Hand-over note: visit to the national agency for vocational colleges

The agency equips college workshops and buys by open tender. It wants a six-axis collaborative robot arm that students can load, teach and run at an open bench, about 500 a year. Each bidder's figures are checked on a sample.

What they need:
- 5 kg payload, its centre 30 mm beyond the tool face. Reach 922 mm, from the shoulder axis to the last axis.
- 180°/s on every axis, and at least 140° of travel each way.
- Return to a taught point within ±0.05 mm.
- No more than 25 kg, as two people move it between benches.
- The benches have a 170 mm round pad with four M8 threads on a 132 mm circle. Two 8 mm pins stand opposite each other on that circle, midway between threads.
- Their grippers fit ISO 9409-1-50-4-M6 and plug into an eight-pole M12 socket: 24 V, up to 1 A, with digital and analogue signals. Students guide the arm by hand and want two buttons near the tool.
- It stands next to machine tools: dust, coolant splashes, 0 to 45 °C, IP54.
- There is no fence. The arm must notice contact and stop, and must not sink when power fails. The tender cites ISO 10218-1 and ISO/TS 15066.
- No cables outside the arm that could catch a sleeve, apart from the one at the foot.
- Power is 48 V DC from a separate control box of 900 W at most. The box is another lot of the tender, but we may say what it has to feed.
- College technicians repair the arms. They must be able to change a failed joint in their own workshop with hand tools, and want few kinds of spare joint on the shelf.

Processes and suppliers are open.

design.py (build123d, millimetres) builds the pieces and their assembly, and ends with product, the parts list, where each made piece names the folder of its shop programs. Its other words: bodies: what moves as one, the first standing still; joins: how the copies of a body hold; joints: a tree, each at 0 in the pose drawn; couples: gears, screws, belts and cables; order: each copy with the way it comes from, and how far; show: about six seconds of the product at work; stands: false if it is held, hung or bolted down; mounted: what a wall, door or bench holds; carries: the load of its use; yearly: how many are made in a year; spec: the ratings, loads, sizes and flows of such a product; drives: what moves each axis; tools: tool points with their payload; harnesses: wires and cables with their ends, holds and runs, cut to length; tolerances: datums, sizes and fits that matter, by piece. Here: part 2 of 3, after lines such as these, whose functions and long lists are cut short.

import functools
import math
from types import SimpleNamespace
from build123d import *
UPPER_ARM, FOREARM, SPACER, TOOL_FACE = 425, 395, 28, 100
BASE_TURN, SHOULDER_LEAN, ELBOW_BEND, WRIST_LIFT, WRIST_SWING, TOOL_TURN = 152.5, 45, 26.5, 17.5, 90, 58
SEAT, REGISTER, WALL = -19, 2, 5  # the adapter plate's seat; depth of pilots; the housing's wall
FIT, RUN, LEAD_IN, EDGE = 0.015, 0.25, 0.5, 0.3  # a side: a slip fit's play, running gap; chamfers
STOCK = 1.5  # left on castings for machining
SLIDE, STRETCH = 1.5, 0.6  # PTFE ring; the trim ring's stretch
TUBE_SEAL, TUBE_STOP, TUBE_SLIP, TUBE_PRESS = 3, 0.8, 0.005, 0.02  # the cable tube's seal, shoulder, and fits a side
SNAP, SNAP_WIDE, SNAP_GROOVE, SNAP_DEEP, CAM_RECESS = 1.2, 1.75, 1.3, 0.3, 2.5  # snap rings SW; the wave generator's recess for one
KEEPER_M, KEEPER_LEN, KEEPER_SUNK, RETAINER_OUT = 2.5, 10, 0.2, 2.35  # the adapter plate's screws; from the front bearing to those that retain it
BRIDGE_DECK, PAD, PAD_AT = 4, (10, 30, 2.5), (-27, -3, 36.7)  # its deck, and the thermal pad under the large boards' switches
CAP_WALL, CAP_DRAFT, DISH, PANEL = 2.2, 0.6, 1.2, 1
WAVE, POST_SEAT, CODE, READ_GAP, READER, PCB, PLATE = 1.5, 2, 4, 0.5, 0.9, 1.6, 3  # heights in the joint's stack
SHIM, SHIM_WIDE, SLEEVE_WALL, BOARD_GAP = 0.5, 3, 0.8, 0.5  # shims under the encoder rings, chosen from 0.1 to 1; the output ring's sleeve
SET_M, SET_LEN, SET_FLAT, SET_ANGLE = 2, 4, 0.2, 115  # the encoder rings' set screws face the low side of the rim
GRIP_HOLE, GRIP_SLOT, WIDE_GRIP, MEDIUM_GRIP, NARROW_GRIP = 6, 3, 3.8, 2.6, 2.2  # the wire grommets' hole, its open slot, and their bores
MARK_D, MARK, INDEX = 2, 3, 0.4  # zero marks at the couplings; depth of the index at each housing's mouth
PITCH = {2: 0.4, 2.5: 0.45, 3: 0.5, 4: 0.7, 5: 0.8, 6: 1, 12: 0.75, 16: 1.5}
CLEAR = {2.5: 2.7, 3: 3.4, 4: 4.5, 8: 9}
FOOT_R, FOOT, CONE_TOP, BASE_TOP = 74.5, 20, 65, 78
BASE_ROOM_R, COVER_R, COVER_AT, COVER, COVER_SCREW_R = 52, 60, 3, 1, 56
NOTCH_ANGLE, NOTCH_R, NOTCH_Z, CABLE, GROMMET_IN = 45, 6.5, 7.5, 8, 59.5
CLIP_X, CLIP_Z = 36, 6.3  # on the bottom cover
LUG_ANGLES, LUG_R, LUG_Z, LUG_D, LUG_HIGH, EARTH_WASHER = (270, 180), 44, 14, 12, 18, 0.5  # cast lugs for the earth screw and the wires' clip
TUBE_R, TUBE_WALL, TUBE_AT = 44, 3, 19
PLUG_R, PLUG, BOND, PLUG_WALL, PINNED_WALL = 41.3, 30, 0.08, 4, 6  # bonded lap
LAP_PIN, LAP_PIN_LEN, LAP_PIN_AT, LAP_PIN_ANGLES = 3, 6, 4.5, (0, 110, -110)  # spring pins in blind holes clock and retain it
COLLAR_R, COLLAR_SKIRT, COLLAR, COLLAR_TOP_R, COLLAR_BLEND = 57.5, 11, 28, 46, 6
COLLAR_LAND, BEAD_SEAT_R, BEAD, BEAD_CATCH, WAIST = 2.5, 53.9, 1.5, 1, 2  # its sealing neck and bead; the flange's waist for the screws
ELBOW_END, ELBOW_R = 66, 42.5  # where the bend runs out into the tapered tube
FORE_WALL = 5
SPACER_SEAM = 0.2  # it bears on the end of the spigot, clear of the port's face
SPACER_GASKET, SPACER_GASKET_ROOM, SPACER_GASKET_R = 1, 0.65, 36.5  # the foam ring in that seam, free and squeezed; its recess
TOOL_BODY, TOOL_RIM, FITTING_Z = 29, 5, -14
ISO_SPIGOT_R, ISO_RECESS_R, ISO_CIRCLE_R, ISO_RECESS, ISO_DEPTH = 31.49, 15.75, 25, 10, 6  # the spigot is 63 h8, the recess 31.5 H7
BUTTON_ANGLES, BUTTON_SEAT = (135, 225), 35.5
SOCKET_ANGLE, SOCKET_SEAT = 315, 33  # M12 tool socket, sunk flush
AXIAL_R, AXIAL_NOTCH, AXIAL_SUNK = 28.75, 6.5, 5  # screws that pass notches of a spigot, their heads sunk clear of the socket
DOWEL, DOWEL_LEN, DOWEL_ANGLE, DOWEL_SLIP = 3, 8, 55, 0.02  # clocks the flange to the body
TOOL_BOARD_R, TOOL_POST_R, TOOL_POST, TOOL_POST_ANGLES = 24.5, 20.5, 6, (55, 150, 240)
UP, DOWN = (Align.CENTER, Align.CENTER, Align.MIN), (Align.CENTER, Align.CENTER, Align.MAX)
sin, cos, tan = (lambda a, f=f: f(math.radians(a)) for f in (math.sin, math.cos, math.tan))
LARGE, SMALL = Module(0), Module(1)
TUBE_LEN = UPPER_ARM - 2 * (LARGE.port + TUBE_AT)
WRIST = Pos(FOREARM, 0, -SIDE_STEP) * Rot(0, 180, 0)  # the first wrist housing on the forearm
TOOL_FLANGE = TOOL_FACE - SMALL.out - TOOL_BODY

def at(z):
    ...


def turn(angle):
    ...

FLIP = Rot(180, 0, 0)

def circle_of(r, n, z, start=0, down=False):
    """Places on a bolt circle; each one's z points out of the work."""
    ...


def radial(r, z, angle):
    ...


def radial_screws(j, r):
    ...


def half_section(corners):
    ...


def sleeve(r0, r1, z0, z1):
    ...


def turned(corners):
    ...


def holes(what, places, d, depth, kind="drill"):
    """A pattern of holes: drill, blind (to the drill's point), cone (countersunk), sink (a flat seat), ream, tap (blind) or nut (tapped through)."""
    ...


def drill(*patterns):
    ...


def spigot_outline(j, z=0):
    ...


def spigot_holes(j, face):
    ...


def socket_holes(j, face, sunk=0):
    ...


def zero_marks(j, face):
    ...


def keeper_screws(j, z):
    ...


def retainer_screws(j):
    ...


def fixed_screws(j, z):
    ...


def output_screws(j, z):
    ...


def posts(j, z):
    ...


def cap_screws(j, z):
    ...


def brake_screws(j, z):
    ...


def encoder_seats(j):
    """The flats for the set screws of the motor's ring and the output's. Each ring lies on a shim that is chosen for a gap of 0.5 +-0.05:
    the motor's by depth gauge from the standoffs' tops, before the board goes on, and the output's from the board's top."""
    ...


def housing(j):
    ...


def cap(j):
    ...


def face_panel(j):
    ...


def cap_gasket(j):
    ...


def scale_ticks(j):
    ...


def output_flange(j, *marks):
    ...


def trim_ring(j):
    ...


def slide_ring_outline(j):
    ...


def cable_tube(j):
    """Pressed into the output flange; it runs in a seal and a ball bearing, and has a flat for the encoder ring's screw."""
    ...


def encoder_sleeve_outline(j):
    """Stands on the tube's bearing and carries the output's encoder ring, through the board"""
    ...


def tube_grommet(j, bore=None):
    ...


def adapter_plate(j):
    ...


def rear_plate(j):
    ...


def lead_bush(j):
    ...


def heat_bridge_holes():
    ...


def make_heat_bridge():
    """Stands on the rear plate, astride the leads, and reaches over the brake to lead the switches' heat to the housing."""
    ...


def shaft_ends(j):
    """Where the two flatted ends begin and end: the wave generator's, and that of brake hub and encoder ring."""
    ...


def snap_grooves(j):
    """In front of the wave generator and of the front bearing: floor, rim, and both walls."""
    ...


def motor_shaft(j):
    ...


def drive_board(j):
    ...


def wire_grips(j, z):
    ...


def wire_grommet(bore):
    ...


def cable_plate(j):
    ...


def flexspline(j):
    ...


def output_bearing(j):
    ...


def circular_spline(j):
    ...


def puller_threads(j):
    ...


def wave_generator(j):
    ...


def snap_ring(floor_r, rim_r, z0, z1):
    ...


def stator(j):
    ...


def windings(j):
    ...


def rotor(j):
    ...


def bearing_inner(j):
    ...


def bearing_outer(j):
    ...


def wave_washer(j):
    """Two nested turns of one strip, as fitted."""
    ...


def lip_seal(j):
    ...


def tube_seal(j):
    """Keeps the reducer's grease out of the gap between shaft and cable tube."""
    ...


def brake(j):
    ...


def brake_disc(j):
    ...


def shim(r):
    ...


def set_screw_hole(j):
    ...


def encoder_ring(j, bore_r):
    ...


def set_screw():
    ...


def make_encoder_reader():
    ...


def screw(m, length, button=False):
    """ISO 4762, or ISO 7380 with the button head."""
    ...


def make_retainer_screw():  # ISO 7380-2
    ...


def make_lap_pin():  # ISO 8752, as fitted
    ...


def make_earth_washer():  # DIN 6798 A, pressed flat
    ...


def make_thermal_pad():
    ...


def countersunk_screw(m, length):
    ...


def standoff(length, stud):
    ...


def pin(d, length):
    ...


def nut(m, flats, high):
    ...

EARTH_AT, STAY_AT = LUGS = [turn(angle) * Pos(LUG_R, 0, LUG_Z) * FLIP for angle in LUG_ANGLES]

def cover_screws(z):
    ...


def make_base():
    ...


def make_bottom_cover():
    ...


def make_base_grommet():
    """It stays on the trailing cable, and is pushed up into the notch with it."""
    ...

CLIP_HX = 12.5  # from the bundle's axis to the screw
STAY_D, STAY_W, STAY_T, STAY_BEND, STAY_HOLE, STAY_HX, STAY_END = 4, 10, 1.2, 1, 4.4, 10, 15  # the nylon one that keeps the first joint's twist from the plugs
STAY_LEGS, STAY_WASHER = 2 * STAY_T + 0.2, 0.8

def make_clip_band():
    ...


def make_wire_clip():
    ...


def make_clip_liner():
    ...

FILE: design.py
# ---- Upper arm
def tube_flange_outline():
    j, end, rib_r, pinned = LARGE, TUBE_AT + PLUG, BEAD_SEAT_R + BEAD_CATCH, TUBE_AT + 2 * LAP_PIN_AT
    return [(j.spigot_r, 0, LEAD_IN), (BEAD_SEAT_R, 0, EDGE), (BEAD_SEAT_R, BEAD), (rib_r, BEAD + BEAD_CATCH), (rib_r, j.band - 0.5, BEAD_CATCH),
            (j.ring_r - WAIST, j.band - 0.5), (j.ring_r - WAIST, j.spigot + 0.7), (j.spigot_r - EDGE, TUBE_AT), (PLUG_R - BOND, TUBE_AT), (PLUG_R - BOND, end, 1),
            (PLUG_R - PLUG_WALL, end, LEAD_IN), (PLUG_R - PLUG_WALL, pinned + 2), (PLUG_R - PINNED_WALL, pinned), (PLUG_R - PINNED_WALL, TUBE_AT - 1),
            (j.port_r + 1, j.spigot + 0.5), (j.spigot_r, j.spigot + 0.5)]


def lap_pins(r, *levels):
    """They end blind in the flange, so that no way leads inside."""
    return holes("pin holes", [radial(r, z, angle) for z in levels for angle in LAP_PIN_ANGLES], LAP_PIN, r - TUBE_R + LAP_PIN_LEN + LAP_PIN / 3, "blind")


def make_tube_flange():
    with BuildPart() as piece:
        revolve(half_section(tube_flange_outline()), Axis.Z)
        drill(*socket_holes(LARGE, at(0), WAIST), lap_pins(PLUG_R, TUBE_AT + LAP_PIN_AT))
    return piece.part


def upper_arm_tube_outline():
    lap = PLUG + 1
    return [(PLUG_R, 0, LEAD_IN), (TUBE_R, 0), (TUBE_R, TUBE_LEN), (PLUG_R, TUBE_LEN, LEAD_IN), (PLUG_R, TUBE_LEN - lap),
            (TUBE_R - TUBE_WALL, TUBE_LEN - lap), (TUBE_R - TUBE_WALL, lap), (PLUG_R, lap)]


def make_upper_arm_tube():
    with BuildPart() as piece:
        revolve(half_section(upper_arm_tube_outline()), Axis.Z)
        drill(lap_pins(TUBE_R, LAP_PIN_AT, TUBE_LEN - LAP_PIN_AT))
    return piece.part


def collar_outline():
    """Outside from the rim to the neck, then inside back to the rim."""
    neck_r, bead_r, bore_r, land = TUBE_R - STRETCH, BEAD_SEAT_R - STRETCH, BEAD_SEAT_R + BEAD_CATCH, COLLAR - COLLAR_LAND
    return [(COLLAR_R, 0), (COLLAR_R - 0.2, COLLAR_SKIRT), (COLLAR_TOP_R, COLLAR), (neck_r, COLLAR), (neck_r, land), (TUBE_R + EDGE, land),
            (bore_r, COLLAR_SKIRT + 0.5), (bore_r, BEAD + BEAD_CATCH + STRETCH + EDGE), (bead_r, BEAD + EDGE), (bead_r, 0)]


def make_collar():
    """A rubber boot: its neck seals on the tube, and the flange's rib wedges its bead down on the port's face."""
    with BuildPart() as piece:
        revolve(half_section(collar_outline()), Axis.Z)
        fillet(piece.edges().filter_by(GeomType.CIRCLE).filter_by_position(Axis.Z, COLLAR_SKIRT - 0.1, COLLAR_SKIRT + 0.1), COLLAR_BLEND)
    return piece.part


# ---- Forearm
def elbow_skin(wall=0):
    """Circles in a fan of planes, from the elbow's flange round to the straight tube."""
    rings = []
    for a in range(0, 91, 15):
        outer = Vector(ELBOW_END - (ELBOW_END + LARGE.r) * cos(a), 0, -LARGE.out - (LARGE.port + ELBOW_R) * sin(a))
        inner = Vector(ELBOW_END - (ELBOW_END - LARGE.r) * cos(a), 0, -LARGE.out - (LARGE.port - ELBOW_R) * sin(a))
        across = inner - outer
        rings.append(Wire.make_circle(across.length / 2 - wall, Plane((outer + inner) / 2, x_dir=across, z_dir=Vector(0, 1, 0).cross(across))))
    return Solid.make_loft(rings)


def along_forearm(corners):
    """A round body on the forearm's straight axis; its z counts back from the wrist's face."""
    return WRIST * SMALL.port_face * turned(corners)


FORE_TUBE = FOREARM - SMALL.port - ELBOW_END


def forearm_room(reach):
    """The cored inside, running out of both ends"""
    neck_r = SMALL.spigot_r - STOCK
    tube = along_forearm([(0, -reach), (neck_r, -reach), (neck_r, 14), (SMALL.r - FORE_WALL, 34), (ELBOW_R - FORE_WALL, FORE_TUBE), (0, FORE_TUBE)])
    with BuildPart() as room:
        add(elbow_skin(FORE_WALL))
        split(bisect_by=Plane.XY.offset(-LARGE.out - WALL), keep=Keep.BOTTOM)
        add(tube)
        with Locations(at(-LARGE.out - WALL)):
            Cylinder(LARGE.port_r, WALL + LARGE.spigot + reach, align=UP)
    return room.part


def forearm_holes():
    return [*spigot_holes(LARGE, at(-LARGE.out)), *socket_holes(SMALL, WRIST * SMALL.port_face)]


def make_forearm():
    j = SMALL
    tube = along_forearm([(0, j.spigot + 0.5), (j.spigot_r, j.spigot + 0.5), (j.spigot_r, 0, LEAD_IN), (j.r, 0), (j.r, j.band), (j.ring_r, j.band),
                          (j.ring_r, j.band + j.ring), (j.r, j.band + j.ring), (ELBOW_R, FORE_TUBE), (0, FORE_TUBE)])
    room, spigot = forearm_room(1), turned([(LARGE.port_r, -LARGE.out), *spigot_outline(LARGE, -LARGE.out)])
    with BuildPart() as piece:
        add([elbow_skin(), tube])
        add(room, mode=Mode.SUBTRACT)
        add(spigot)
        drill(*forearm_holes(), zero_marks(LARGE, at(-LARGE.out)))
    return piece.part


# ---- Wrist spacer and tool end
def wrist_spacer_outline():
    j, floor, rim, recess = SMALL, SMALL.spigot - SPACER, SPACER_SEAM - SPACER, SPACER_GASKET_ROOM - SPACER
    return [(j.spigot_r, recess, LEAD_IN), (SPACER_GASKET_R, recess), (SPACER_GASKET_R, rim), (j.r, rim, EDGE), (j.r, 0), *spigot_outline(j), (j.port_r, 0),
            (j.port_r - 1.5, 0), (j.port_r - 1.5, floor), (j.spigot_r, floor)]


def spacer_screws(z):
    return circle_of(AXIAL_R, SMALL.radial_n, z)


def wrist_spacer_holes():
    return [*spigot_holes(SMALL, at(0)), holes("screw notches", spacer_screws(SMALL.spigot), AXIAL_NOTCH, SMALL.spigot + AXIAL_SUNK, "sink"),
            holes("screw holes", spacer_screws(-AXIAL_SUNK), CLEAR[3], SPACER - SMALL.spigot - AXIAL_SUNK), socket_holes(SMALL, at(SPACER_SEAM - SPACER))[1]]


def spacer_marks():
    return holes("quarter marks", circle_of(SMALL.r, 4, SPACER_SEAM - SPACER, down=True), MARK_D, MARK - 1, "sink")


def make_wrist_spacer():
    with BuildPart() as piece:
        revolve(half_section(wrist_spacer_outline()), Axis.Z)
        drill(*wrist_spacer_holes(), spacer_marks())
    return piece.part


def spacer_gasket_radii():
    return SPACER_GASKET_R - RUN, SMALL.spigot_r


def make_spacer_gasket():
    with BuildPart() as piece:
        with BuildSketch():
            for r, mode in zip(spacer_gasket_radii(), (Mode.ADD, Mode.SUBTRACT)):
                Circle(r, mode=mode)
            with Locations((SMALL.pin_r, 0)):
                Circle(SMALL.pin / 2, mode=Mode.SUBTRACT)
        extrude(amount=SPACER_GASKET)
    return piece.part


def spacer_threads():
    """In the end of every small housing's spigot, so that any one can follow the spacer"""
    return holes("spacer threads", [SMALL.port_face * p for p in spacer_screws(SMALL.spigot)], 3, 7.5, "tap")


def tool_screws(z):
    return circle_of(AXIAL_R, 4, z, 10)


def tool_dowel(z):
    return turn(DOWEL_ANGLE) * Pos(AXIAL_R, 0, z)


def tool_body_outline():
    return [(SMALL.port_r, -TOOL_BODY, LEAD_IN), (SMALL.r, -TOOL_BODY, EDGE), (SMALL.r, 0), *spigot_outline(SMALL)]


def tool_body_holes():
    j, buttons = SMALL, lambda r: [radial(r, FITTING_Z, a) for a in BUTTON_ANGLES]
    return [*spigot_holes(j, at(0)), holes("screw notches", tool_screws(j.spigot), AXIAL_NOTCH, j.spigot + AXIAL_SUNK, "sink"),
            holes("screw holes", tool_screws(-AXIAL_SUNK), CLEAR[3], TOOL_BODY - AXIAL_SUNK),
            holes("dowel hole", [tool_dowel(-TOOL_BODY) * FLIP], DOWEL + DOWEL_SLIP, DOWEL_LEN / 2 + 0.5, "ream"),
            holes("button seats", buttons(j.r), 14.5, j.r - BUTTON_SEAT, "sink"),
            holes("button threads", buttons(BUTTON_SEAT), 12, BUTTON_SEAT - j.port_r + 1.5, "nut"),
            holes("socket seat", [radial(j.r, FITTING_Z, SOCKET_ANGLE)], 19, j.r - SOCKET_SEAT, "sink"),
            holes("socket thread", [radial(SOCKET_SEAT, FITTING_Z, SOCKET_ANGLE)], 16, SOCKET_SEAT - j.port_r + 1.5, "nut")]


def make_tool_body():
    with BuildPart() as piece:
        revolve(half_section(tool_body_outline()), Axis.Z)
        drill(*tool_body_holes())
    return piece.part


def tool_flange_outline():
    face = -TOOL_FLANGE
    return [(0, face + ISO_RECESS), (ISO_RECESS_R, face + ISO_RECESS), (ISO_RECESS_R, face, LEAD_IN), (ISO_SPIGOT_R, face, LEAD_IN), (ISO_SPIGOT_R, -TOOL_RIM),
            (SMALL.r, -TOOL_RIM, 1.5), (SMALL.r, 0), (SMALL.port_r - FIT, 0), (SMALL.port_r - FIT, 1.5, EDGE), (0, 1.5)]


def tool_posts(z):
    return [turn(a) * Pos(TOOL_POST_R, 0, z) for a in TOOL_POST_ANGLES]


def tool_flange_holes():
    return [holes("tool threads", circle_of(ISO_CIRCLE_R, 4, -TOOL_FLANGE, down=True), 6, 7, "tap"),
            holes("tool pin hole", circle_of(ISO_CIRCLE_R, 1, -TOOL_FLANGE, SOCKET_ANGLE, down=True), 6, ISO_DEPTH, "ream"),
            holes("body threads", tool_screws(0), 3, 7, "tap"), holes("standoff threads", tool_posts(1.5), 3, 7, "tap"),
            holes("dowel hole", [tool_dowel(0)], DOWEL, DOWEL_LEN / 2, "ream")]


def make_tool_flange():
    with BuildPart() as piece:
        revolve(half_section(tool_flange_outline()), Axis.Z)
        drill(*tool_flange_holes())
    return piece.part


def make_tool_board():
    with BuildPart() as piece:
        Cylinder(TOOL_BOARD_R, PCB, align=UP)
        drill(holes("screw holes", tool_posts(PCB), 3.2, PCB))
    return piece.part


def make_teach_button():  # a short-bodied one that screws into the wall; its sealing ring and travel aren't drawn
    with BuildPart() as piece:
        revolve(half_section([(0, -10), (6, -10, LEAD_IN), (6, 0), (7, 0), (7, 1.5, EDGE), (4.8, 1.5), (4.8, 0.8), (4.5, 0.8), (4.5, 1.7, EDGE), (0, 1.7)]), Axis.Z)
        drill(holes("pin spanner holes", circle_of(5.75, 2, 1.5), 1.2, 1))
    return piece.part


def make_tool_socket():  # M12, A-coded, eight poles, to IEC 61076-2-101; short-bodied, without its ring, key and M12 x 1 thread
    with BuildPart() as piece:
        revolve(half_section([(0, -8), (8, -8, LEAD_IN), (8, 0), (9, 0), (9, 3.5, LEAD_IN), (6, 3.5), (6, -5.5), (4.2, -5.5), (4.2, 3), (0, 3)]), Axis.Z)
        drill(holes("contacts", [*circle_of(2.75, 7, 3), at(3)], 0.9, 6), holes("pin spanner holes", circle_of(7.25, 4, 3.5), 1.6, 2.5))
    return piece.part


# ---- One function a piece
def make_large_cap(): return cap(LARGE)
def make_small_cap(): return cap(SMALL)
def make_large_face_panel(): return face_panel(LARGE)
def make_small_face_panel(): return face_panel(SMALL)
def make_large_cap_gasket(): return cap_gasket(LARGE)
def make_small_cap_gasket(): return cap_gasket(SMALL)
def make_large_output_flange(): return output_flange(LARGE)
def make_small_output_flange(): return output_flange(SMALL, scale_ticks(SMALL))
def make_bare_output_flange(): return output_flange(SMALL)
def make_large_trim_ring(): return trim_ring(LARGE)
def make_small_trim_ring(): return trim_ring(SMALL)
def make_large_slide_ring(): return turned(slide_ring_outline(LARGE))
def make_small_slide_ring(): return turned(slide_ring_outline(SMALL))
def make_large_cable_tube(): return cable_tube(LARGE)
def make_small_cable_tube(): return cable_tube(SMALL)
def make_large_encoder_sleeve(): return turned(encoder_sleeve_outline(LARGE))
def make_small_encoder_sleeve(): return turned(encoder_sleeve_outline(SMALL))
def make_large_adapter_plate(): return adapter_plate(LARGE)
def make_small_adapter_plate(): return adapter_plate(SMALL)
def make_large_rear_plate(): return rear_plate(LARGE)
def make_small_rear_plate(): return rear_plate(SMALL)
def make_large_motor_shaft(): return motor_shaft(LARGE)
def make_small_motor_shaft(): return motor_shaft(SMALL)
def make_large_drive_board(): return drive_board(LARGE)
def make_small_drive_board(): return drive_board(SMALL)
def make_large_cable_plate(): return cable_plate(LARGE)
def make_small_cable_plate(): return cable_plate(SMALL)
def make_large_housing(): return housing(LARGE)


def make_small_housing():
    casting = housing(SMALL)
    with BuildPart() as piece:
        add(casting)
        drill(spacer_threads())
    return piece.part


# ---- Where the modules stand: H is a housing's frame and O its output's
BASE = turn(BASE_TURN)
O1 = H1 = BASE * at(BASE_TOP + LARGE.out)
O2 = H1 * LARGE.port_face * at(LARGE.out)
H2 = O2 * turn(180 - SHOULDER_LEAN)
H3 = H2 * Pos(UPPER_ARM, 0, 0) * turn(180)
O3 = H3 * turn(180 - ELBOW_BEND)
H4 = O3 * WRIST
O4 = H4 * turn(180 - WRIST_LIFT)
SPACER_AT = O4 * at(-SMALL.out)
H5 = SPACER_AT * at(-SPACER) * SMALL.port_face.inverse()
O5 = H5 * turn(180 - WRIST_SWING)
H6 = O5 * at(-SMALL.out) * SMALL.port_face.inverse()
O6 = H6 * turn(TOOL_TURN)
TOOL = O6 * at(-SMALL.out)
FLOOR = BASE * turn(NOTCH_ANGLE)
BIG, BIG_OUT, LITTLE, LITTLE_OUT = (H1, H2, H3), (O1, O2, O3), (H4, H5, H6), (O4, O5, O6)
MODULES = [(LARGE, h) for h in BIG] + [(SMALL, h) for h in LITTLE]
ARM_ENDS = (H2 * LARGE.port_face, H3 * LARGE.port_face)
BIG_COUPLINGS = (*(o * at(-LARGE.out) for o in BIG_OUT), *ARM_ENDS)
LITTLE_COUPLINGS = (*(o * at(-SMALL.out) for o in LITTLE_OUT), H4 * SMALL.port_face)
GRIPS_AT = [h * place for j, h in MODULES for place in wire_grips(j, j.plate)]
TOOL_BOARD_AT = 1.5 + TOOL_POST - TOOL_BODY

if __name__ == "__main__":
    def copies(piece, frames, *places):
        return [frame * place * piece for frame in frames for place in places or [at(0)]]

    L, S = LARGE, SMALL
    grub, keeper, retainer = set_screw(), countersunk_screw(KEEPER_M, KEEPER_LEN), make_retainer_screw()
    brake_screw, plate_screw, cap_screw = screw(3, 16), screw(3, 8, True), screw(3, 5, True)
    reader, small_ring = make_encoder_reader(), make_small_trim_ring()
    assembly = Compound(children=[
        BASE * make_base(),  # Base-1
        FLOOR * at(COVER_AT - COVER) * make_bottom_cover(),  # Bottom cover-1
        *copies(screw(3, 6, True), [BASE], *cover_screws(COVER_AT - COVER)),  # Cover screw
        FLOOR * Pos(GROMMET_IN, 0, 0) * make_base_grommet(),  # Base grommet-1
        FLOOR * Pos(CLIP_X, 0, COVER_AT) * turn(90) * make_clip_band(),  # Cable clip-1
        FLOOR * Pos(CLIP_X, 0, COVER_AT) * turn(90) * make_clip_liner(),  # Cable clip liner-1
        FLOOR * Pos(CLIP_X, CLIP_HX, COVER_AT - COVER) * pin(5, 10),  # Clip stud-1
        FLOOR * Pos(CLIP_X, CLIP_HX, COVER_AT + 1.8) * nut(5, 8, 4.7),  # Clip nut-1
        BASE * EARTH_AT * make_earth_washer(),  # Earth washer-1
        BASE * EARTH_AT * at(EARTH_WASHER + 1) * screw(4, 10),  # Earth screw-1
        BASE * STAY_AT * Pos(-STAY_HX, 0, 0) * make_wire_clip(),  # Wire clip-1
        BASE * STAY_AT * at(STAY_LEGS) * turned(sleeve(2.15, 4.5, 0, STAY_WASHER)),  # Wire clip washer-1
        BASE * STAY_AT * at(STAY_LEGS + STAY_WASHER) * screw(4, 10),  # Wire clip screw-1
        *copies(make_large_housing(), BIG),  # Large housing
        *copies(make_large_cap(), BIG),  # Large cap
        *copies(make_large_face_panel(), BIG, L.top_plane.location * at(-DISH)),  # Large face panel
        *copies(make_large_cap_gasket(), BIG, L.gasket_at),  # Large cap gasket
        *copies(stator(L), BIG),  # Large motor stator
        *copies(windings(L), BIG),  # Large motor windings
        *copies(rotor(L), BIG),  # Large motor rotor
        *copies(make_large_motor_shaft(), BIG, turn(SET_ANGLE)),  # Large motor shaft
        *copies(bearing_inner(L), BIG, at(L.gear_back), at(L.rear_bearing)),  # Large bearing inner ring
        *copies(bearing_outer(L), BIG, at(L.gear_back), at(L.rear_bearing)),  # Large bearing outer ring
        *copies(wave_washer(L), BIG, at(L.wave_at)),  # Large wave washer
        *copies(make_large_adapter_plate(), BIG),  # Large adapter plate
        *copies(lip_seal(L), BIG, at(L.lip_at)),  # Large lip seal
        *copies(make_large_rear_plate(), BIG),  # Large rear plate
        *copies(lead_bush(L), BIG, Pos(-L.lead_r, 0, L.rear)),  # Large lead bush
        *copies(wave_generator(L), BIG, turn(SET_ANGLE)),  # Large wave generator
        *copies(flexspline(L), BIG),  # Large flexspline
        *copies(output_bearing(L), BIG),  # Large crossed roller ring
        *copies(circular_spline(L), BIG_OUT),  # Large circular spline
        *copies(Torus(L.back_seal / 2 + 0.5, 0.5), BIG, at(L.gear_back - 0.4)),  # Large flexspline O-ring
        *copies(Torus(L.front_seal / 2 + 0.5, 0.5), BIG_OUT, at(L.gear_front + 0.4)),  # Large output O-ring
        *copies(screw(L.m, L.fixed_len), BIG, *fixed_screws(L, L.gear_back - L.hat - L.race)),  # Large reducer screw
        *copies(screw(L.m, L.output_len), BIG_OUT, *output_screws(L, L.web)),  # Large output screw
        *copies(make_large_slide_ring(), BIG_OUT, at(L.ring_at + L.ring)),  # Large slide ring
        *copies(make_large_cable_tube(), BIG, turn(SET_ANGLE)),  # Large cable tube
        *copies(tube_grommet(L), BIG_OUT, at(L.tube_to), at(L.web) * FLIP),  # Large tube grommet
        *copies(tube_seal(L), BIG, at(shaft_ends(L)[0][0])),  # Large tube seal
        *copies(bearing_inner(L.steady), BIG, at(L.steady_at)),  # Large tube bearing inner ring
        *copies(bearing_outer(L.steady), BIG, at(L.steady_at)),  # Large tube bearing outer ring
        *copies(snap_ring(*snap_grooves(L)[0]), BIG),  # Large cam snap ring
        *copies(snap_ring(*snap_grooves(L)[1]), BIG),  # Large shaft snap ring
        *copies(brake(L), BIG, at(L.brake_at)),  # Large brake
        *copies(brake_disc(L), BIG, at(L.brake_at) * turn(SET_ANGLE)),  # Large brake disc
        *copies(encoder_ring(L, L.end_r), BIG, at(L.motor_code)),  # Large motor encoder ring
        *copies(encoder_ring(L, L.tube_r), BIG, at(L.output_code)),  # Large output encoder ring
        *copies(shim(L.end_r), BIG, at(L.motor_code)),  # Large motor encoder shim
        *copies(shim(L.tube_r), BIG, at(L.output_code)),  # Large output encoder shim
        *copies(make_large_encoder_sleeve(), BIG),  # Large encoder sleeve
        *copies(standoff(L.lower_post, 6), BIG, *posts(L, L.rear + POST_SEAT)),  # Large lower standoff
        *copies(make_heat_bridge(), BIG),  # Heat bridge
        *copies(screw(3, 20), BIG, *heat_bridge_holes().places),  # Heat bridge screw
        *copies(make_thermal_pad(), BIG, Pos(*PAD_AT)),  # Thermal pad
        *copies(make_large_drive_board(), BIG, at(L.board)),  # Large drive board
        *copies(standoff(L.upper_post, 6), BIG, *posts(L, L.board + PCB)),  # Large upper standoff
        *copies(make_large_cable_plate(), BIG, at(L.plate)),  # Large cable plate
        *copies(countersunk_screw(L.m, L.radial_len), BIG_COUPLINGS[:3], *radial_screws(L, L.radial_r)),  # Large coupling screw
        *copies(countersunk_screw(L.m, L.radial_len - WAIST), ARM_ENDS, *radial_screws(L, L.radial_r - WAIST)),  # Tube flange screw
        *copies(pin(L.pin, L.pin_len), BIG_COUPLINGS, Pos(L.pin_r, 0, L.pin_out - L.pin_len)),  # Large pin
        *copies(make_small_housing(), LITTLE),  # Small housing
        *copies(make_small_cap(), LITTLE),  # Small cap
        *copies(make_small_face_panel(), LITTLE, S.top_plane.location * at(-DISH)),  # Small face panel
        *copies(make_small_cap_gasket(), LITTLE, S.gasket_at),  # Small cap gasket
        *copies(stator(S), LITTLE),  # Small motor stator
        *copies(windings(S), LITTLE),  # Small motor windings
        *copies(rotor(S), LITTLE),  # Small motor rotor
        *copies(make_small_motor_shaft(), LITTLE, turn(SET_ANGLE)),  # Small motor shaft
        *copies(bearing_inner(S), LITTLE, at(S.gear_back), at(S.rear_bearing)),  # Small bearing inner ring
        *copies(bearing_outer(S), LITTLE, at(S.gear_back), at(S.rear_bearing)),  # Small bearing outer ring
        *copies(wave_washer(S), LITTLE, at(S.wave_at)),  # Small wave washer
        *copies(make_small_adapter_plate(), LITTLE),  # Small adapter plate
        *copies(lip_seal(S), LITTLE, at(S.lip_at)),  # Small lip seal
        *copies(make_small_rear_plate(), LITTLE),  # Small rear plate
        *copies(lead_bush(S), LITTLE, Pos(-S.lead_r, 0, S.rear)),  # Small lead bush
        *copies(wave_generator(S), LITTLE, turn(SET_ANGLE)),  # Small wave generator
        *copies(flexspline(S), LITTLE),  # Small flexspline
        *copies(output_bearing(S), LITTLE),  # Small crossed roller ring
        *copies(circular_spline(S), LITTLE_OUT),  # Small circular spline
        *copies(Torus(S.back_seal / 2 + 0.5, 0.5), LITTLE, at(S.gear_back - 0.4)),  # Small flexspline O-ring
        *copies(Torus(S.front_seal / 2 + 0.5, 0.5), LITTLE_OUT, at(S.gear_front + 0.4)),  # Small output O-ring
        *copies(screw(S.m, S.fixed_len), LITTLE, *fixed_screws(S, S.gear_back - S.hat - S.race)),  # Small reducer screw
        *copies(screw(S.m, S.output_len), LITTLE_OUT, *output_screws(S, S.web)),  # Small output screw
        *copies(make_small_slide_ring(), LITTLE_OUT, at(S.ring_at + S.ring)),  # Small slide ring
        *copies(make_small_cable_tube(), LITTLE, turn(SET_ANGLE)),  # Small cable tube
        *copies(tube_grommet(S), LITTLE_OUT, at(S.tube_to), at(S.web) * FLIP)[:-1],  # Small tube grommet
        *copies(tube_seal(S), LITTLE, at(shaft_ends(S)[0][0])),  # Small tube seal
        *copies(bearing_inner(S.steady), LITTLE, at(S.steady_at)),  # Small tube bearing inner ring
        *copies(bearing_outer(S.steady), LITTLE, at(S.steady_at)),  # Small tube bearing outer ring
        *copies(snap_ring(*snap_grooves(S)[0]), LITTLE),  # Small cam snap ring
        *copies(snap_ring(*snap_grooves(S)[1]), LITTLE),  # Small shaft snap ring
        *copies(brake(S), LITTLE, at(S.brake_at)),  # Small brake
        *copies(brake_disc(S), LITTLE, at(S.brake_at) * turn(SET_ANGLE)),  # Small brake disc
        *copies(encoder_ring(S, S.end_r), LITTLE, at(S.motor_code)),  # Small motor encoder ring
        *copies(encoder_ring(S, S.tube_r), LITTLE, at(S.output_code)),  # Small output encoder ring
        *copies(shim(S.end_r), LITTLE, at(S.motor_code)),  # Small motor encoder shim
        *copies(shim(S.tube_r), LITTLE, at(S.output_code)),  # Small output encoder shim
        *copies(make_small_encoder_sleeve(), LITTLE),  # Small encoder sleeve
        *copies(standoff(S.lower_post, 6), LITTLE, *posts(S, S.rear + POST_SEAT)),  # Small lower standoff
        *copies(make_small_drive_board(), LITTLE, at(S.board)),  # Small drive board
        *copies(standoff(S.upper_post, 6), LITTLE, *posts(S, S.board + PCB)),  # Small upper standoff
        *copies(make_small_cable_plate(), LITTLE, at(S.plate)),  # Small cable plate
        *copies(countersunk_screw(S.m, S.radial_len), LITTLE_COUPLINGS, *radial_screws(S, S.radial_r)),  # Small coupling screw
        *copies(pin(S.pin, S.pin_len), (*LITTLE_COUPLINGS, H5 * S.port_face), Pos(S.pin_r, 0, S.pin_out - S.pin_len)),  # Small pin
        *copies(make_large_output_flange(), BIG_OUT),  # Large output flange
        *copies(make_small_output_flange(), (O4, O5)),  # Small output flange
        O6 * make_bare_output_flange(),  # Bare output flange-1
        *copies(make_large_trim_ring(), BIG_OUT, at(L.ring_at)),  # Large trim ring
        *copies(small_ring, (O4, O6), at(S.ring_at)),  # Small trim ring
        *copies(small_ring, LITTLE_COUPLINGS[1::2], at(S.band)),  # White trim ring
        *[h * Pos(j.code_r - 3, 0, j.board) * FLIP * reader for j, h in MODULES],  # Motor encoder reader
        *[h * Pos(0, 3 - j.code_r, j.board + PCB) * reader for j, h in MODULES],  # Output encoder reader
        *[h * p * keeper for j, h in MODULES for p in keeper_screws(j, j.gear_back + KEEPER_SUNK)],  # Adapter screw
        *[h * p * retainer for j, h in MODULES for p in retainer_screws(j)],  # Retainer screw
        *[h * p * brake_screw for j, h in MODULES for p in brake_screws(j, j.brake_at + 10)],  # Brake screw

        *[h * radial(r + SET_LEN, z + CODE / 2, SET_ANGLE) * grub for j, h in MODULES for r, z in encoder_seats(j)],  # Encoder set screw
        *[h * p * plate_screw for j, h in MODULES for p in posts(j, j.plate + PLATE)],  # Plate screw
        *[h * p * cap_screw for j, h in MODULES for p in cap_screws(j, j.plate + PLATE + 2)],  # Cap screw
        *copies(wire_grommet(WIDE_GRIP), GRIPS_AT[:5]),  # Wide wire grommet
        *copies(wire_grommet(MEDIUM_GRIP), GRIPS_AT[5:-1]),  # Medium wire grommet
        GRIPS_AT[-1] * wire_grommet(NARROW_GRIP),  # Narrow wire grommet-1
        O6 * at(S.web) * FLIP * tube_grommet(S, NARROW_GRIP),  # Tool wire grommet-1
        *copies(make_tube_flange(), ARM_ENDS),  # Tube flange
        *copies(make_lap_pin(), ARM_ENDS, *lap_pins(TUBE_R, TUBE_AT + LAP_PIN_AT).places),  # Lap pin
        *copies(make_collar(), ARM_ENDS),  # Collar
        ARM_ENDS[0] * at(TUBE_AT) * make_upper_arm_tube(),  # Upper arm tube-1
        O3 * make_forearm(),  # Forearm-1
        SPACER_AT * make_wrist_spacer(),  # Wrist spacer-1
        SPACER_AT * at(-SPACER) * make_spacer_gasket(),  # Spacer gasket-1
        *copies(screw(3, 20), [SPACER_AT], *spacer_screws(-AXIAL_SUNK)),  # Spacer screw
        TOOL * make_tool_body(),  # Tool body-1
        TOOL * at(-TOOL_BODY) * make_tool_flange(),  # Tool flange-1
        TOOL * tool_dowel(-TOOL_BODY - DOWEL_LEN / 2) * pin(DOWEL, DOWEL_LEN),  # Tool dowel-1
        *copies(screw(3, 30), [TOOL], *tool_screws(-AXIAL_SUNK)),  # Tool flange screw
        *copies(standoff(TOOL_POST, 6), [TOOL], *tool_posts(TOOL_BOARD_AT - TOOL_POST)),  # Tool standoff
        TOOL * at(TOOL_BOARD_AT) * make_tool_board(),  # Tool board-1
        *copies(screw(3, 5, True), [TOOL], *tool_posts(TOOL_BOARD_AT + PCB)),  # Tool board screw
        *copies(make_teach_button(), [TOOL], *[radial(BUTTON_SEAT, FITTING_Z, a) for a in BUTTON_ANGLES]),  # Teach button
        TOOL * radial(SOCKET_SEAT, FITTING_Z, SOCKET_ANGLE) * make_tool_socket(),  # Tool socket-1
    ])


# ---- The product
WHITE, ORANGE, BARE = "#ecebea paint", "#dd4a26 plastic", "aluminium"
CAST, BAR = "aluminium A356", "aluminium 6061-T6"
LINKS = ["base", "shoulder", "upper arm", "forearm", "wrist 1 link", "wrist 2 link", "tool end"]
AXES = ["base turn", "shoulder", "elbow", "wrist 1", "wrist 2", "wrist 3"]
RANGES = [(0, 175), (SHOULDER_LEAN, 175), (ELBOW_BEND, 160), (WRIST_LIFT, 175), (WRIST_SWING, 175), (0, 175)]
RATIO, SPEED = 101, 180  # a 100:1 set gives 101 with its flexspline held


def made(name, material, finish, **more):
    return {name: {"folder": name.lower().replace(" ", "_"), "material": material, "finish": finish, **more}}


def bought(name, what, material=None, finish=None, grams=None, **more):
    return {name: {"bought": what, **({"material": material, "finish": finish, "grams": grams} if material else {}), **more}}


def spot(frame, x=0, y=0, z=0):
    return [round(v, 4) for v in (frame * Pos(x, y, z)).position]


def way(frame, x=0, y=0, z=0):
    return [round(v, 7) for v in (frame * Pos(x, y, z)).position - frame.position]


def thread(place, d, start, end, male=False):
    return {"male": male, "d": d, "pitch": PITCH[d], "from": spot(place, z=start), "to": spot(place, z=end)}


def bought_standoff(name, length, stud):
    return bought(name, f"male-female hexagon standoff M3 x {length:g} + {stud}, 5.5 across flats, brass", "brass", "brass", round(0.22 * length, 1),
                  threads=[thread(at(0), 3, 0, -stud, True), thread(at(length), 3, 0, -min(6, length - 1.5))])


def module_pieces(j):
    k = j is SMALL
    reducer = f"strain wave reducer, hollow unit {j.gear}, 100 to 1, {j.rated} N m, short hat type with crossed roller bearing"
    motor = f"frameless torque motor {2 * j.stator_r:g} x {j.stack}, bore {2 * j.rotor_r:g}, {j.motor_nm} N m, 48 V, wound for {j.rpm} rpm, {j.motor_amps} A, with thermistor"
    ring_brake = f"spring-applied brake {j.brake_nm} N m, 48 V, {j.brake_watts / 4:g} W held, {j.brake_watts} W to pull in, bore {2 * j.shaft_r:g}, {2 * j.brake_r:g} x {j.brake}"
    ball_bearing = f"thin section ball bearing {j.bearing}, {2 * j.shaft_r:g} x {2 * j.outer_r:g} x {j.wide}, C3, shielded"
    tube_bearing = f"thin section ball bearing {j.tube_bearing}, {2 * j.tube_r:g} x {2 * j.steady.outer_r:g} x {j.steady.wide}, shielded"
    spring = f"nested wave spring washer for a {2 * j.outer_r:g} bore, two turns of {j.wave_wide} x {j.wave}, {j.wave_free} high when free, {j.preload} N at {WAVE}"
    code_ring = f"magnetic encoder ring {2 * j.code_r:g}, nonius tracks, absolute 18 bit"
    shims = [f"shim ring {2 * r:g} x {2 * (r + SHIM_WIDE):g} x {SHIM}, steel, chosen from 0.1 to 1 thick" for r in (j.end_r, j.tube_r)]
    found = {
        **made("housing", CAST, WHITE), **made("cap", "PC-ABS", ORANGE), **made("face panel", "PC", ORANGE),
        **made("cap gasket", "foam", ORANGE), **made("trim ring", "rubber NBR", ORANGE), **made("slide ring", "PTFE", "white plastic"),
        **made("output flange", BAR, (BARE, WHITE)[k]), **made("adapter plate", BAR, BARE), **made("rear plate", BAR, BARE),
        **made("cable tube", "stainless steel 304", "stainless steel"), **made("motor shaft", "steel C45", "blackened steel"), **made("drive board", "FR4", "green"),
        **made("cable plate", "galvanised steel DX51D", "zinc steel"), **made("encoder sleeve", BAR, BARE),
        **bought("motor stator", motor, "laminated silicon steel", "steel", (164, 30)[k]),
        **bought("motor windings", motor, "copper, potted", "copper", (168, 34)[k]),
        **bought("motor rotor", motor, "steel ring with neodymium magnets", "nickel", (120, 32)[k]),
        **bought("wave generator", reducer, "alloy steel", "bright steel", (200, 36)[k], threads=[thread(p, j.m, 0, -j.teeth) for p in puller_threads(j).places]),
        **bought("flexspline", reducer, "alloy steel", "grey steel", (120, 48)[k]),
        **bought("crossed roller ring", reducer, "bearing steel", "grey steel", (520, 160)[k]),
        **bought("circular spline", reducer, "bearing steel", "bright steel", (560, 135)[k],
                 threads=[thread(p, j.m, 0, -2 * j.m - 1) for p in output_screws(j, j.gear_front)]),
        **bought("bearing inner ring", ball_bearing, "bearing steel", "bright steel", (8, 3)[k]),
        **bought("bearing outer ring", ball_bearing, "bearing steel", "bright steel", (14, 5)[k]),
        **bought("wave washer", spring, "spring steel", "bright steel", (2.2, 0.7)[k], flexible=True),
        **bought("lip seal", f"rotary shaft seal {2 * j.shaft_r:g} x {2 * j.lip_r:g} x {j.lip}, nbr", "rubber", "black rubber", (4, 2)[k]),
        **bought("flexspline O-ring", f"ORING {j.back_seal}x1"), **bought("output O-ring", f"ORING {j.front_seal}x1"),
        **bought("tube grommet", f"open grommet for a {2 * j.way_r:g} bore", "rubber", "black rubber", 0.2),
        **bought("lead bush", f"insulating bush {j.lead_hole} x {j.rear_t}", "PA6", "white plastic", 0.05),
        **bought("tube bearing inner ring", tube_bearing, "bearing steel", "bright steel", (1.3, 0.7)[k]),
        **bought("tube bearing outer ring", tube_bearing, "bearing steel", "bright steel", (2.2, 1.3)[k]),
        **bought("tube seal", f"rotary shaft seal {2 * j.tube_r:g} x {2 * j.tube_seal_r:g} x {TUBE_SEAL}, type G without a spring, nbr", "rubber", "black rubber", (1.3, 0.5)[k]),
        **bought("cam snap ring", f"shaft snap ring SW {2 * j.end_r:g} x {SNAP}", "spring steel", "blackened steel", (1.2, 0.8)[k], flexible=True),
        **bought("shaft snap ring", f"shaft snap ring SW {2 * j.shaft_r:g} x {SNAP}", "spring steel", "blackened steel", (1.3, 0.9)[k], flexible=True),
        **bought("brake", ring_brake, "steel", "blackened steel", (290, 68)[k]), **bought("brake disc", ring_brake, "steel", "grey steel", (40, 18)[k]),
        **bought("motor encoder ring", f"{code_ring}, bore {2 * j.end_r:g}", "steel", "blackened steel", (21, 11)[k],
                 threads=[thread(set_screw_hole(j), SET_M, 0, j.end_r - j.code_r)]),
        **bought("output encoder ring", f"{code_ring}, bore {2 * j.tube_r:g}", "steel", "blackened steel", (29, 15)[k],
                 threads=[thread(set_screw_hole(j), SET_M, 0, j.tube_r - j.code_r)]),
        **bought("motor encoder shim", shims[0], "steel", "steel", (1, 0.7)[k]), **bought("output encoder shim", shims[1], "steel", "steel", (0.67, 0.44)[k]),
        **bought_standoff("lower standoff", j.lower_post, 6), **bought_standoff("upper standoff", j.upper_post, 6),
        **bought("reducer screw", f"ISO4762 M{j.m}x{j.fixed_len}"), **bought("output screw", f"ISO4762 M{j.m}x{j.output_len}"),
        **bought("coupling screw", f"ISO10642 M{j.m}x{j.radial_len}"), **bought("pin", f"ISO2338 {j.pin}x{j.pin_len}")}
    return {f"{j.name} {name}": {**entry, **({"folder": f"{j.name.lower()}_{entry['folder']}"} if "folder" in entry else {})} for name, entry in found.items()}


# Screws are set with threadlocker; those of the caps have a nylon patch instead, which spares the plastic; neither is drawn
pieces = {
    **made("Base", CAST, WHITE), **made("Forearm", CAST, WHITE), **made("Upper arm tube", BAR, WHITE), **made("Tube flange", BAR, BARE),
    **made("Collar", "rubber NBR", ORANGE), **made("Wrist spacer", BAR, WHITE), **made("Tool body", BAR, BARE), **made("Tool flange", BAR, BARE),
    **made("Tool board", "FR4", "green"), **made("Bottom cover", "galvanised steel DX51D", "zinc steel"), **made("Base grommet", "rubber NBR", "black rubber"),
    **module_pieces(LARGE), **module_pieces(SMALL),
    **made("Bare output flange", BAR, BARE), **made("White trim ring", "rubber NBR", "#ecebea plastic", folder="small_trim_ring"),
    **made("Heat bridge", BAR, BARE), **bought("Heat bridge screw", "ISO4762 M3x20"),
    **bought("Thermal pad", "soft thermal pad {} x {} x {}, 3 W/mK, self-adhesive".format(*PAD), "silicone", "grey rubber", 2),
    **bought("Motor encoder reader", "nonius encoder reader DFN16 5 x 5 x 0.9, absolute, SPI, 5 V, set for the motor's ring", "epoxy", "black plastic", 0.1),
    **bought("Output encoder reader", "nonius encoder reader DFN16 5 x 5 x 0.9, absolute, SPI, 5 V, set for the output's ring", "epoxy", "black plastic", 0.1),
    **bought("Adapter screw", f"ISO10642 M{KEEPER_M}x{KEEPER_LEN}"),
    **bought("Retainer screw", "flanged button head screw ISO 7380-2, M3 x 4", "steel", "blackened steel", 0.5, threads=[thread(at(0), 3, 0, -4, True)]),
    **bought("Lap pin", f"slotted spring pin ISO 8752 {LAP_PIN} x {LAP_PIN_LEN}, heavy duty, 6.32 kN", "spring steel", "oiled spring steel", 0.26, flexible=True),
    **bought("Tool wire grommet", f"push-in cable grommet, bore {NARROW_GRIP}, for a {2 * SMALL.way_r:g} bore", "rubber", "black rubber", 0.25),
    **bought("Wide wire grommet", f"split cable grommet, bore {WIDE_GRIP}, for a {GRIP_HOLE} hole in {PLATE} sheet", "rubber", "black rubber", 0.12),
    **bought("Medium wire grommet", f"split cable grommet, bore {MEDIUM_GRIP}, for a {GRIP_HOLE} hole in {PLATE} sheet", "rubber", "black rubber", 0.16),
    **bought("Narrow wire grommet", f"split cable grommet, bore {NARROW_GRIP}, for a {GRIP_HOLE} hole in {PLATE} sheet", "rubber", "black rubber", 0.17),
    **bought("Cable clip", "P-clip 8 mm, band 12 wide, rubber-lined steel, M5", "zinc steel", "zinc steel", 4.9),
    **bought("Cable clip liner", "P-clip 8 mm, band 12 wide, rubber-lined steel, M5", "rubber", "black rubber", 0.9, flexible=True),
    **bought("Wire clip", "nylon P-clip 4 mm, 10 wide, M4, black", "pa6", "black plastic", 0.55, flexible=True),
    **bought("Wire clip washer", "ISO7089 M4"), **bought("Wire clip screw", "ISO4762 M4x10"),
    **bought("Teach button", "panel push button 12 mm, momentary, flush, short body, with leads", "stainless steel 304", "stainless steel", 5,
             threads=[thread(at(0), 12, 0, -10, True)]),
    **bought("Tool socket", "circular connector M12 A, 8 pins, panel, flush, with leads, 30 V, 2 A", "brass, nickel plated", "nickel", 12,
             threads=[thread(at(0), 16, 0, -8, True)]),
    **bought_standoff("Tool standoff", TOOL_POST, 6), **bought("Tool board screw", "ISO7380 M3x5"),
    **bought("Cover screw", "ISO7380 M3x6"), **bought("Plate screw", "ISO7380 M3x8"), **bought("Cap screw", "ISO7380 M3x5"),
    **bought("Tube flange screw", f"ISO10642 M{LARGE.m}x{LARGE.radial_len - WAIST}"), **bought("Encoder set screw", f"ISO4026 M{SET_M}x{SET_LEN}"),
    **made("Spacer gasket", "foam", "black rubber"), **bought("Tool dowel", f"ISO2338 {DOWEL}x{DOWEL_LEN}"),
    **bought("Brake screw", "ISO4762 M3x16"), **bought("Spacer screw", "ISO4762 M3x20"), **bought("Tool flange screw", "ISO4762 M3x30"),
    **bought("Clip stud", "STUD M5x10"), **bought("Clip nut", "ISO4032 M5"), **bought("Earth screw", "ISO4762 M4x10"),
    **bought("Earth washer", "serrated lock washer M4, DIN 6798 A", "spring steel", "zinc steel", 0.14)}

FLANGES = [*(f"Large output flange-{n}" for n in (1, 2, 3)), "Small output flange-1", "Small output flange-2", "Bare output flange-1"]
RINGS = [*(f"Large trim ring-{n}" for n in (1, 2, 3)), "Small trim ring-1", "White trim ring-1", "Small trim ring-2"]


def numbered(name, count, lot=0):
    return [f"{name}-{lot * count + n + 1}" for n in range(count)]


def several(i, name, count):
    """The copies of a piece in module i."""
    return numbered(f"{MODULES[i][0].name} {name}", count, i % 3)


def one(i, name):
    return several(i, name, 1)[0]


def each(i, *names):
    return [one(i, name) for name in names]


def tube_grommets(i):
    """At the cap's end and the output's; the last one grips the tool's wires."""
    upper, lower = several(i, "tube grommet", 2)
    return upper, "Tool wire grommet-1" if AXES[i] == "wrist 3" else lower


def cooling(i):
    return [[f"Heat bridge-{i + 1}"], numbered("Heat bridge screw", 2, i), [f"Thermal pad-{i + 1}"]] * (MODULES[i][0] is LARGE)


def put(names, frame, travel, x=0, y=0, z=0, **more):
    return {"put": [names] if isinstance(names, str) else names, "from": way(frame, x, y, z), "travel": travel, **more}


GRIPS = numbered("Wide wire grommet", 5) + numbered("Medium wire grommet", 6) + ["Narrow wire grommet-1"]
bodies, joins, joints, couples, drives = {link: [] for link in LINKS}, [], [], [], []
for i, (j, h) in enumerate(MODULES):
    carrier, driven = (LINKS[i + 1], LINKS[i]) if i < 2 else (LINKS[i], LINKS[i + 1])  # the first two modules stand on their outputs
    spinner, (middle, travel) = f"{AXES[i]} rotor", RANGES[i]
    inner, outer, grommets = several(i, "bearing inner ring", 2), several(i, "bearing outer ring", 2), tube_grommets(i)
    readers, shaft, tube = [f"Motor encoder reader-{i + 1}", f"Output encoder reader-{i + 1}"], one(i, "motor shaft"), one(i, "cable tube")
    snap_rings, set_screws = each(i, "cam snap ring", "shaft snap ring"), numbered("Encoder set screw", 2, i)
    pressed = [*inner, *each(i, "wave generator", "tube seal", "tube bearing outer ring")]
    bodies[carrier] += [*each(i, "housing", "cap", "face panel", "cap gasket", "motor stator", "motor windings", "wave washer", "adapter plate", "lip seal",
                              "rear plate", "lead bush", "flexspline", "crossed roller ring", "flexspline O-ring", "brake", "drive board", "cable plate"),
                        *outer, *readers, *several(i, "reducer screw", j.gear_n), *several(i, "lower standoff", 4), *several(i, "upper standoff", 4),
                        *numbered("Adapter screw", 2, i), *numbered("Retainer screw", 3, i), *sum(cooling(i), []),
                        *numbered("Brake screw", 3, i), *numbered("Plate screw", 4, i), *numbered("Cap screw", 4, i), *GRIPS[2 * i:2 * i + 2]]
    bodies[driven] += [FLANGES[i], RINGS[i], tube, *grommets, set_screws[1], *several(i, "output screw", j.gear_n), *several(i, "coupling screw", j.radial_n),
                       *each(i, "circular spline", "output O-ring", "slide ring", "tube bearing inner ring", "encoder sleeve", "output encoder shim", "output encoder ring", "pin")]
    bodies[spinner] = [shaft, *pressed, *snap_rings, set_screws[0], *each(i, "motor rotor", "brake disc", "motor encoder shim", "motor encoder ring")]
    # The wave washer outweighs the wave generator's thrust and keeps the front bearing on its rib; snap ring and retainer screws back it up
    joins += [[one(i, "motor rotor"), shaft, "glue"], *([name, shaft, "press"] for name in pressed), [*each(i, "lip seal", "adapter plate"), "press"],
              *([name, tube, "press"] for name in grommets), [tube, FLANGES[i], "press"], *([name, one(i, "drive board"), "solder"] for name in readers),
              *[[f"Thermal pad-{i + 1}", f"Heat bridge-{i + 1}", "glue"]] * (j is LARGE),
              [*each(i, "lead bush", "rear plate"), "glue"], [*each(i, "motor stator", "housing"), "glue"], [*each(i, "face panel", "cap"), "glue"]]  # peel-off tape
    hinge = {"type": "hinge", "at": spot(h, z=j.gear_back - j.hat - j.race / 2), "axis": way(h, z=1)}
    joints += [{"name": AXES[i], "on": LINKS[i], "moves": LINKS[i + 1], **hinge, "range": [middle - travel, middle + travel]},
               {"name": spinner, "on": carrier, "moves": spinner, **hinge}]
    couples += [{"follows": spinner, "drive": AXES[i], "ratio": -RATIO if i < 2 else RATIO, "between": each(i, "wave generator", "circular spline"), "unit": True}]
    drives += [{"joint": AXES[i], "by": each(i, "motor stator", "motor rotor"), "rated": j.rated, "peak": j.peak, "speed": SPEED, "brake": True}]
bodies["upper arm"] += ["Upper arm tube-1", *numbered("Tube flange", 2), *numbered("Collar", 2), "Large pin-4", "Large pin-5",
                        *numbered("Lap pin", 6), *numbered("Tube flange screw", 2 * LARGE.radial_n)]
bodies["forearm"] += ["Forearm-1", "White trim ring-2", "Small pin-4", *numbered("Small coupling screw", SMALL.radial_n, 3)]
bodies["wrist 1 link"] += ["Wrist spacer-1", "Spacer gasket-1", "Small pin-5", *numbered("Spacer screw", SMALL.radial_n)]
bodies["tool end"] += ["Tool body-1", "Tool flange-1", "Tool dowel-1", "Tool board-1", "Tool socket-1", *numbered("Teach button", 2), *numbered("Tool flange screw", 4),
                       *numbered("Tool standoff", 3), *numbered("Tool board screw", 3)]
PORT_PINS = ["Large pin-2", "Large pin-4", "Large pin-5", "Small pin-4", "Small pin-5", "Small pin-2"]
# Pins are m6 in reamed holes, and captive once coupled; the stud clinches itself. Both are drawn at their nominal size
joins += [*([name, one(i, "housing"), "press"] for i, name in enumerate(PORT_PINS)), ["Large pin-1", "Base-1", "press"], ["Large pin-3", "Forearm-1", "press"],
          ["Small pin-1", "Wrist spacer-1", "press"], ["Small pin-3", "Tool body-1", "press"],
          *([f"Tube flange-{n}", "Upper arm tube-1", "glue"] for n in (1, 2)),
          *([name, f"Tube flange-{n + 1}", "press"] for n in (0, 1) for name in numbered("Lap pin", 3, n)),
          ["Clip stud-1", "Bottom cover-1", "press"], ["Tool dowel-1", "Tool flange-1", "press"]]


# ---- Order of assembly
def plate_steps(i):
    j, h = MODULES[i]
    return [*(put(names, h, 2 * j.out, z=1) for names in (one(i, "cable plate"), numbered("Plate screw", 4, i))), {"put": GRIPS[2 * i:2 * i + 2], "in_place": "opened"}]


def module_steps(i):
    """A module is built and run in on the bench, with its cap off. A small one's cable plate waits until the neighbour's plug has come up from the port."""
    j, h = MODULES[i]
    inner, outer, grommets = several(i, "bearing inner ring", 2), several(i, "bearing outer ring", 2), tube_grommets(i)
    front, back = functools.partial(put, frame=h, travel=2 * j.out, z=-1), functools.partial(put, frame=h, travel=2 * j.out, z=1)
    set_screws = [put(name, h * turn(SET_ANGLE), j.code_r - j.way_r, x=1) for name in numbered("Encoder set screw", 2, i)]
    return [
        {"group": f"rotor {i + 1}", "steps": [{"put": each(i, "motor shaft")}, back(one(i, "motor rotor")), back([inner[1], outer[1]]),
                                              back(each(i, "tube bearing inner ring", "tube bearing outer ring")), front(one(i, "tube seal"))]},
        {"group": f"adapter {i + 1}", "steps": [{"put": each(i, "adapter plate")}, back([inner[0], outer[0]]), back(numbered("Retainer screw", 3, i))]},
        {"group": f"output {i + 1}", "steps": [{"put": [FLANGES[i]]}, back(one(i, "cable tube")), front(grommets[1])]},
        {"group": f"board {i + 1}", "steps": [{"put": each(i, "drive board")}, front(f"Motor encoder reader-{i + 1}"), back(f"Output encoder reader-{i + 1}")]},
        {"group": f"module {i + 1}", "steps": [
            {"put": each(i, "housing")}, put(PORT_PINS[i], h, 30, x=1), front(each(i, "motor stator", "motor windings")),
            front(f"@adapter {i + 1}"), front(numbered("Adapter screw", 2, i)), back(f"@rotor {i + 1}"),  # on a mandrel that backs the inner ring
            front(one(i, "shaft snap ring")), front(one(i, "lip seal")), back(one(i, "wave washer")), back(one(i, "rear plate")),
            back(one(i, "lead bush")), back(several(i, "lower standoff", 4)),
            front(one(i, "flexspline O-ring")), front(each(i, "flexspline", "crossed roller ring", "circular spline", "wave generator")),
            front(several(i, "reducer screw", j.gear_n)), front(one(i, "cam snap ring")), front(one(i, "output O-ring")), front(one(i, "slide ring")),
            front(f"@output {i + 1}"), front(several(i, "output screw", j.gear_n)), back(each(i, "brake", "brake disc")), back(numbered("Brake screw", 3, i)),
            *map(back, each(i, "motor encoder shim", "motor encoder ring")), set_screws[0], *map(back, cooling(i)), back(f"@board {i + 1}"),
            back(several(i, "upper standoff", 4)), *map(back, each(i, "encoder sleeve", "output encoder shim", "output encoder ring")), set_screws[1],
            back(grommets[0]), *plate_steps(i) * (j is LARGE)]}]


def coupling_steps(j, lot, ring):
    """The radial screws of one coupling, and the rubber band that is stretched over them."""
    face = (BIG_COUPLINGS if j is LARGE else LITTLE_COUPLINGS)[lot]
    steps = [put(name, face * place, 20, z=1) for name, place in zip(numbered(f"{j.name} coupling screw", j.radial_n, lot), radial_screws(j, j.radial_r))]
    return steps + [{"put": [ring], "in_place": "opened"}]


def under_collar(n, name, places):
    """Pins or screws at one end of the upper arm, put in while the collar is slid back along the tube."""
    face = ARM_ENDS[n - 1]
    return [put(copy, face * place, 20, z=1, aside={f"Collar-{n}": way(face, z=40)}) for copy, place in zip(numbered(name, len(places), n - 1), places)]


def arm_end_steps(n):
    """The screws; then the collar is pushed home, until its bead lies behind the flange's rib."""
    return under_collar(n, "Tube flange screw", radial_screws(LARGE, LARGE.radial_r))


def cap_steps(i):
    return [put(names, MODULES[i][1], 70, z=1) for names in (one(i, "cap gasket"), one(i, "cap"), numbered("Cap screw", 4, i), one(i, "face panel"))]


order = [
    *(step for i in range(6) for step in module_steps(i)),
    {"group": "floor", "steps": [{"put": ["Bottom cover-1"]}, put("Clip stud-1", BASE, 20, z=-1),
                                 put(["Cable clip-1", "Cable clip liner-1"], BASE, 20, z=1), put("Clip nut-1", BASE, 20, z=1)]},
    {"group": "arm link", "steps": [  # pinned while the adhesive is wet, and cured on the bench; the collars wait further along the tube
        {"put": ["Upper arm tube-1"]}, *(put(f"{name}-{n}", face, 60, z=-1) for n, face in enumerate(ARM_ENDS, 1) for name in ("Collar", "Tube flange")),
        *(step for n in (1, 2) for step in under_collar(n, "Lap pin", lap_pins(TUBE_R, TUBE_AT + LAP_PIN_AT).places))]},
    {"group": "wrist", "steps": [{"put": ["@module 5"]}, put("Spacer gasket-1", H5, 30, x=1), put("Wrist spacer-1", H5, 30, x=1),
                                 put([*numbered("Spacer screw", SMALL.radial_n), "Small pin-1"], H5, 50, x=1)]},
    {"group": "tool", "steps": [
        {"put": ["Tool flange-1"]}, *(put(names, TOOL, 60, z=1) for names in (
            "Tool dowel-1", numbered("Tool standoff", 3), "Tool board-1", numbered("Tool board screw", 3), "Tool body-1", [*numbered("Tool flange screw", 4), "Small pin-3"])),
        *(put(name, TOOL * turn(a), 25, x=1) for name, a in zip((*numbered("Teach button", 2), "Tool socket-1"), (*BUTTON_ANGLES, SOCKET_ANGLE)))]},
    {"put": ["Base-1"]}, put("Large pin-1", BASE, 30, z=1),
    put("@module 1", H1, 40, z=1), *coupling_steps(LARGE, 0, RINGS[0]),
    put("@module 2", H2, 40, z=1), *coupling_steps(LARGE, 1, RINGS[1]),
    put("@arm link", H2, 40, x=1), *arm_end_steps(1), put("@module 3", H2, 40, x=1), *arm_end_steps(2),
    {"group": "forearm", "steps": [{"put": ["Forearm-1"]}, put("Large pin-3", O3, 30, z=1)]},
    put("@forearm", O3, 40, z=-1), *coupling_steps(LARGE, 2, RINGS[2]),
    put("@module 4", H4, 40, x=-1), *coupling_steps(SMALL, 3, "White trim ring-2"),
    put("@wrist", H4, 40, z=-1), *coupling_steps(SMALL, 0, RINGS[3]),
    put("@module 6", H5, 40, z=-1), *coupling_steps(SMALL, 1, RINGS[4]),
    put("@tool", H6, 40, z=-1), *coupling_steps(SMALL, 2, RINGS[5]),
    *(step for i, (j, _) in enumerate(MODULES) if j is SMALL for step in plate_steps(i)),
    *(put(name, BASE, 40, z=-1) for name in ("Wire clip-1", "Wire clip washer-1", "Wire clip screw-1", "Earth washer-1", "Earth screw-1", "Base grommet-1", "@floor")),
    put(numbered("Cover screw", 4), BASE, 20, z=-1),
    *(step for i in range(6) for step in cap_steps(i))]

# ---- Wiring
# Three rails of 48 V (PELV) and a CAN bus come from the control box, which is left out: it holds their fuses, the braking resistor and the stop circuit.
#   +48V: the motor bridges alone; contactor and 10 A slow fuse, 19 A for 2 s; beyond the elbow 2.6 A behind a 4 A fuse on the elbow's board.
#   +48V_SAFE: the brakes, and the gate drivers' 12 V; safety relay and 1 A fuse; 0.2 A, and 0.75 A while the brakes pull in.
#   +48V_AUX: 5 V and 3.3 V for logic and encoders, and the tool's 24 V, 1.5 A behind a 2 A resetting fuse; always on, 2 A fuse, 1.1 A.
# A stop is of category 1: on the box's command the drives slow down, hold, and drop their brakes; after 0.5 s the safety relay cuts the first two rails.
# No turning motor can feed SAFE, so the brakes then close and the gates go dead, in that order, whatever the controllers do, while encoders,
# bus and gripper stay alive. To free a person, the box's release key feeds SAFE with the contactor open, and the chosen joint's brake lifts.
# The rails pass from board to board through each joint's tube as loose fine-stranded wires, laid straight at mid travel, and the bus as a twisted pair.
# A module's wires are threaded, pinned and tested on the bench; their finished plugs pass the neighbour's port, and are pulled there to change the joint.
# In a small joint they pass only while the cable plate is off; its slots then take the wires.
# The first module's wires meet the trailing cable at two pairs of latching plugs, under the bottom cover.
# Each drive board runs its motor through a three-phase bridge at J1 (for under a second 18 A in a large joint, 5.4 A in a small one),
# switches its brake at J2, derates by a thermistor in the winding (J3) and one at the bridge, and carries both absolute encoder readers.
# The tool board reads the two buttons and ends the bus. The base cable's screen is earthed at the box and, with the PE core, on the base's lug.
def end(on, by, frame, place, out, **more):
    return {"on": on, "by": by, "at": spot(frame, *place), "out": way(frame, *out), "row": way(frame, y=1), **more}


def module_leads(i):
    j, h = MODULES[i]
    board, gauge, coil_end = one(i, "drive board"), "AWG16" if j is LARGE else "AWG22", j.stack_at + j.stack + j.coil
    motor_way = [spot(h, -x, aside * j.brake_y, z) for x, aside, z in (
        (j.lead_r, 0, j.brake_at), (j.drop_x, 0.5, j.board), (j.drop_x, 0.5, j.plate), ((j.drop_x + j.plug_x) / 2, 0.25, j.arch - 5))]
    brake_way, sensor_way = ([spot(h, -x, side * j.brake_y, z) for x, z in ((j.drop_x - 1, j.board - 8), (j.drop_x - 1, j.board + 10), ((j.drop_x + j.plug_x) / 2, j.board + 15))]
                             for side in (-1, 1))
    return [
        {"name": f"Motor leads {i + 1}", "after": f"@board {i + 1}",
         "ends": {"motor": end(one(i, "motor windings"), "lead", h, (-j.lead_r, -j.lead_hole / 9, coil_end), (0, 0, 1), pitch=j.lead_hole / 5),
                  "drive": {"board": board, "ref": "J1", "fitted_in_place": True}},
         "runs": [["motor", j.motor_lead, *motor_way, "drive"]],
         "wires": [[f"PHASE_{p}", f"motor.{n}", f"drive.{n}", f"{gauge} PTFE {colour}", j.motor_amps] for n, p, colour in zip((1, 2, 3), "UVW", ("red", "white", "black"))]},
        {"name": f"Thermistor leads {i + 1}", "after": f"@board {i + 1}",
         "ends": {"sensor": end(one(i, "motor windings"), "lead", h, (-j.lead_r, j.lead_hole / 3.5, coil_end), (0, 0, 1), pitch=0.7, row=way(h, x=1)),
                  "drive": {"board": board, "ref": "J3", "fitted_in_place": j is SMALL}},
         "runs": [["sensor", j.sensor_lead, spot(h, -j.lead_r, j.lead_hole / 3.5, j.brake_at), *sensor_way[1:], "drive"]],
         "wires": [[net, f"sensor.{n}", f"drive.{n}", "AWG30 PTFE white", 0.001] for n, net in ((1, "T_MOTOR"), (2, "GND"))]},
        {"name": f"Brake leads {i + 1}", "after": f"@board {i + 1}",
         "ends": {"brake": end(one(i, "brake"), "lead", h * turn(198), (j.brake_r, 0, j.brake_at + 3), (1, 0, 0), pitch=1), "drive": {"board": board, "ref": "J2"}},
         "runs": [["brake", j.brake_lead, *brake_way, "drive"]],
         "wires": [[net, f"brake.{n}", f"drive.{n}", f"AWG26 PTFE {colour}", round(j.brake_watts / 48, 2)] for n, net, colour in ((1, "BRAKE_FEED", "blue"), (2, "BRAKE", "grey"))]}]
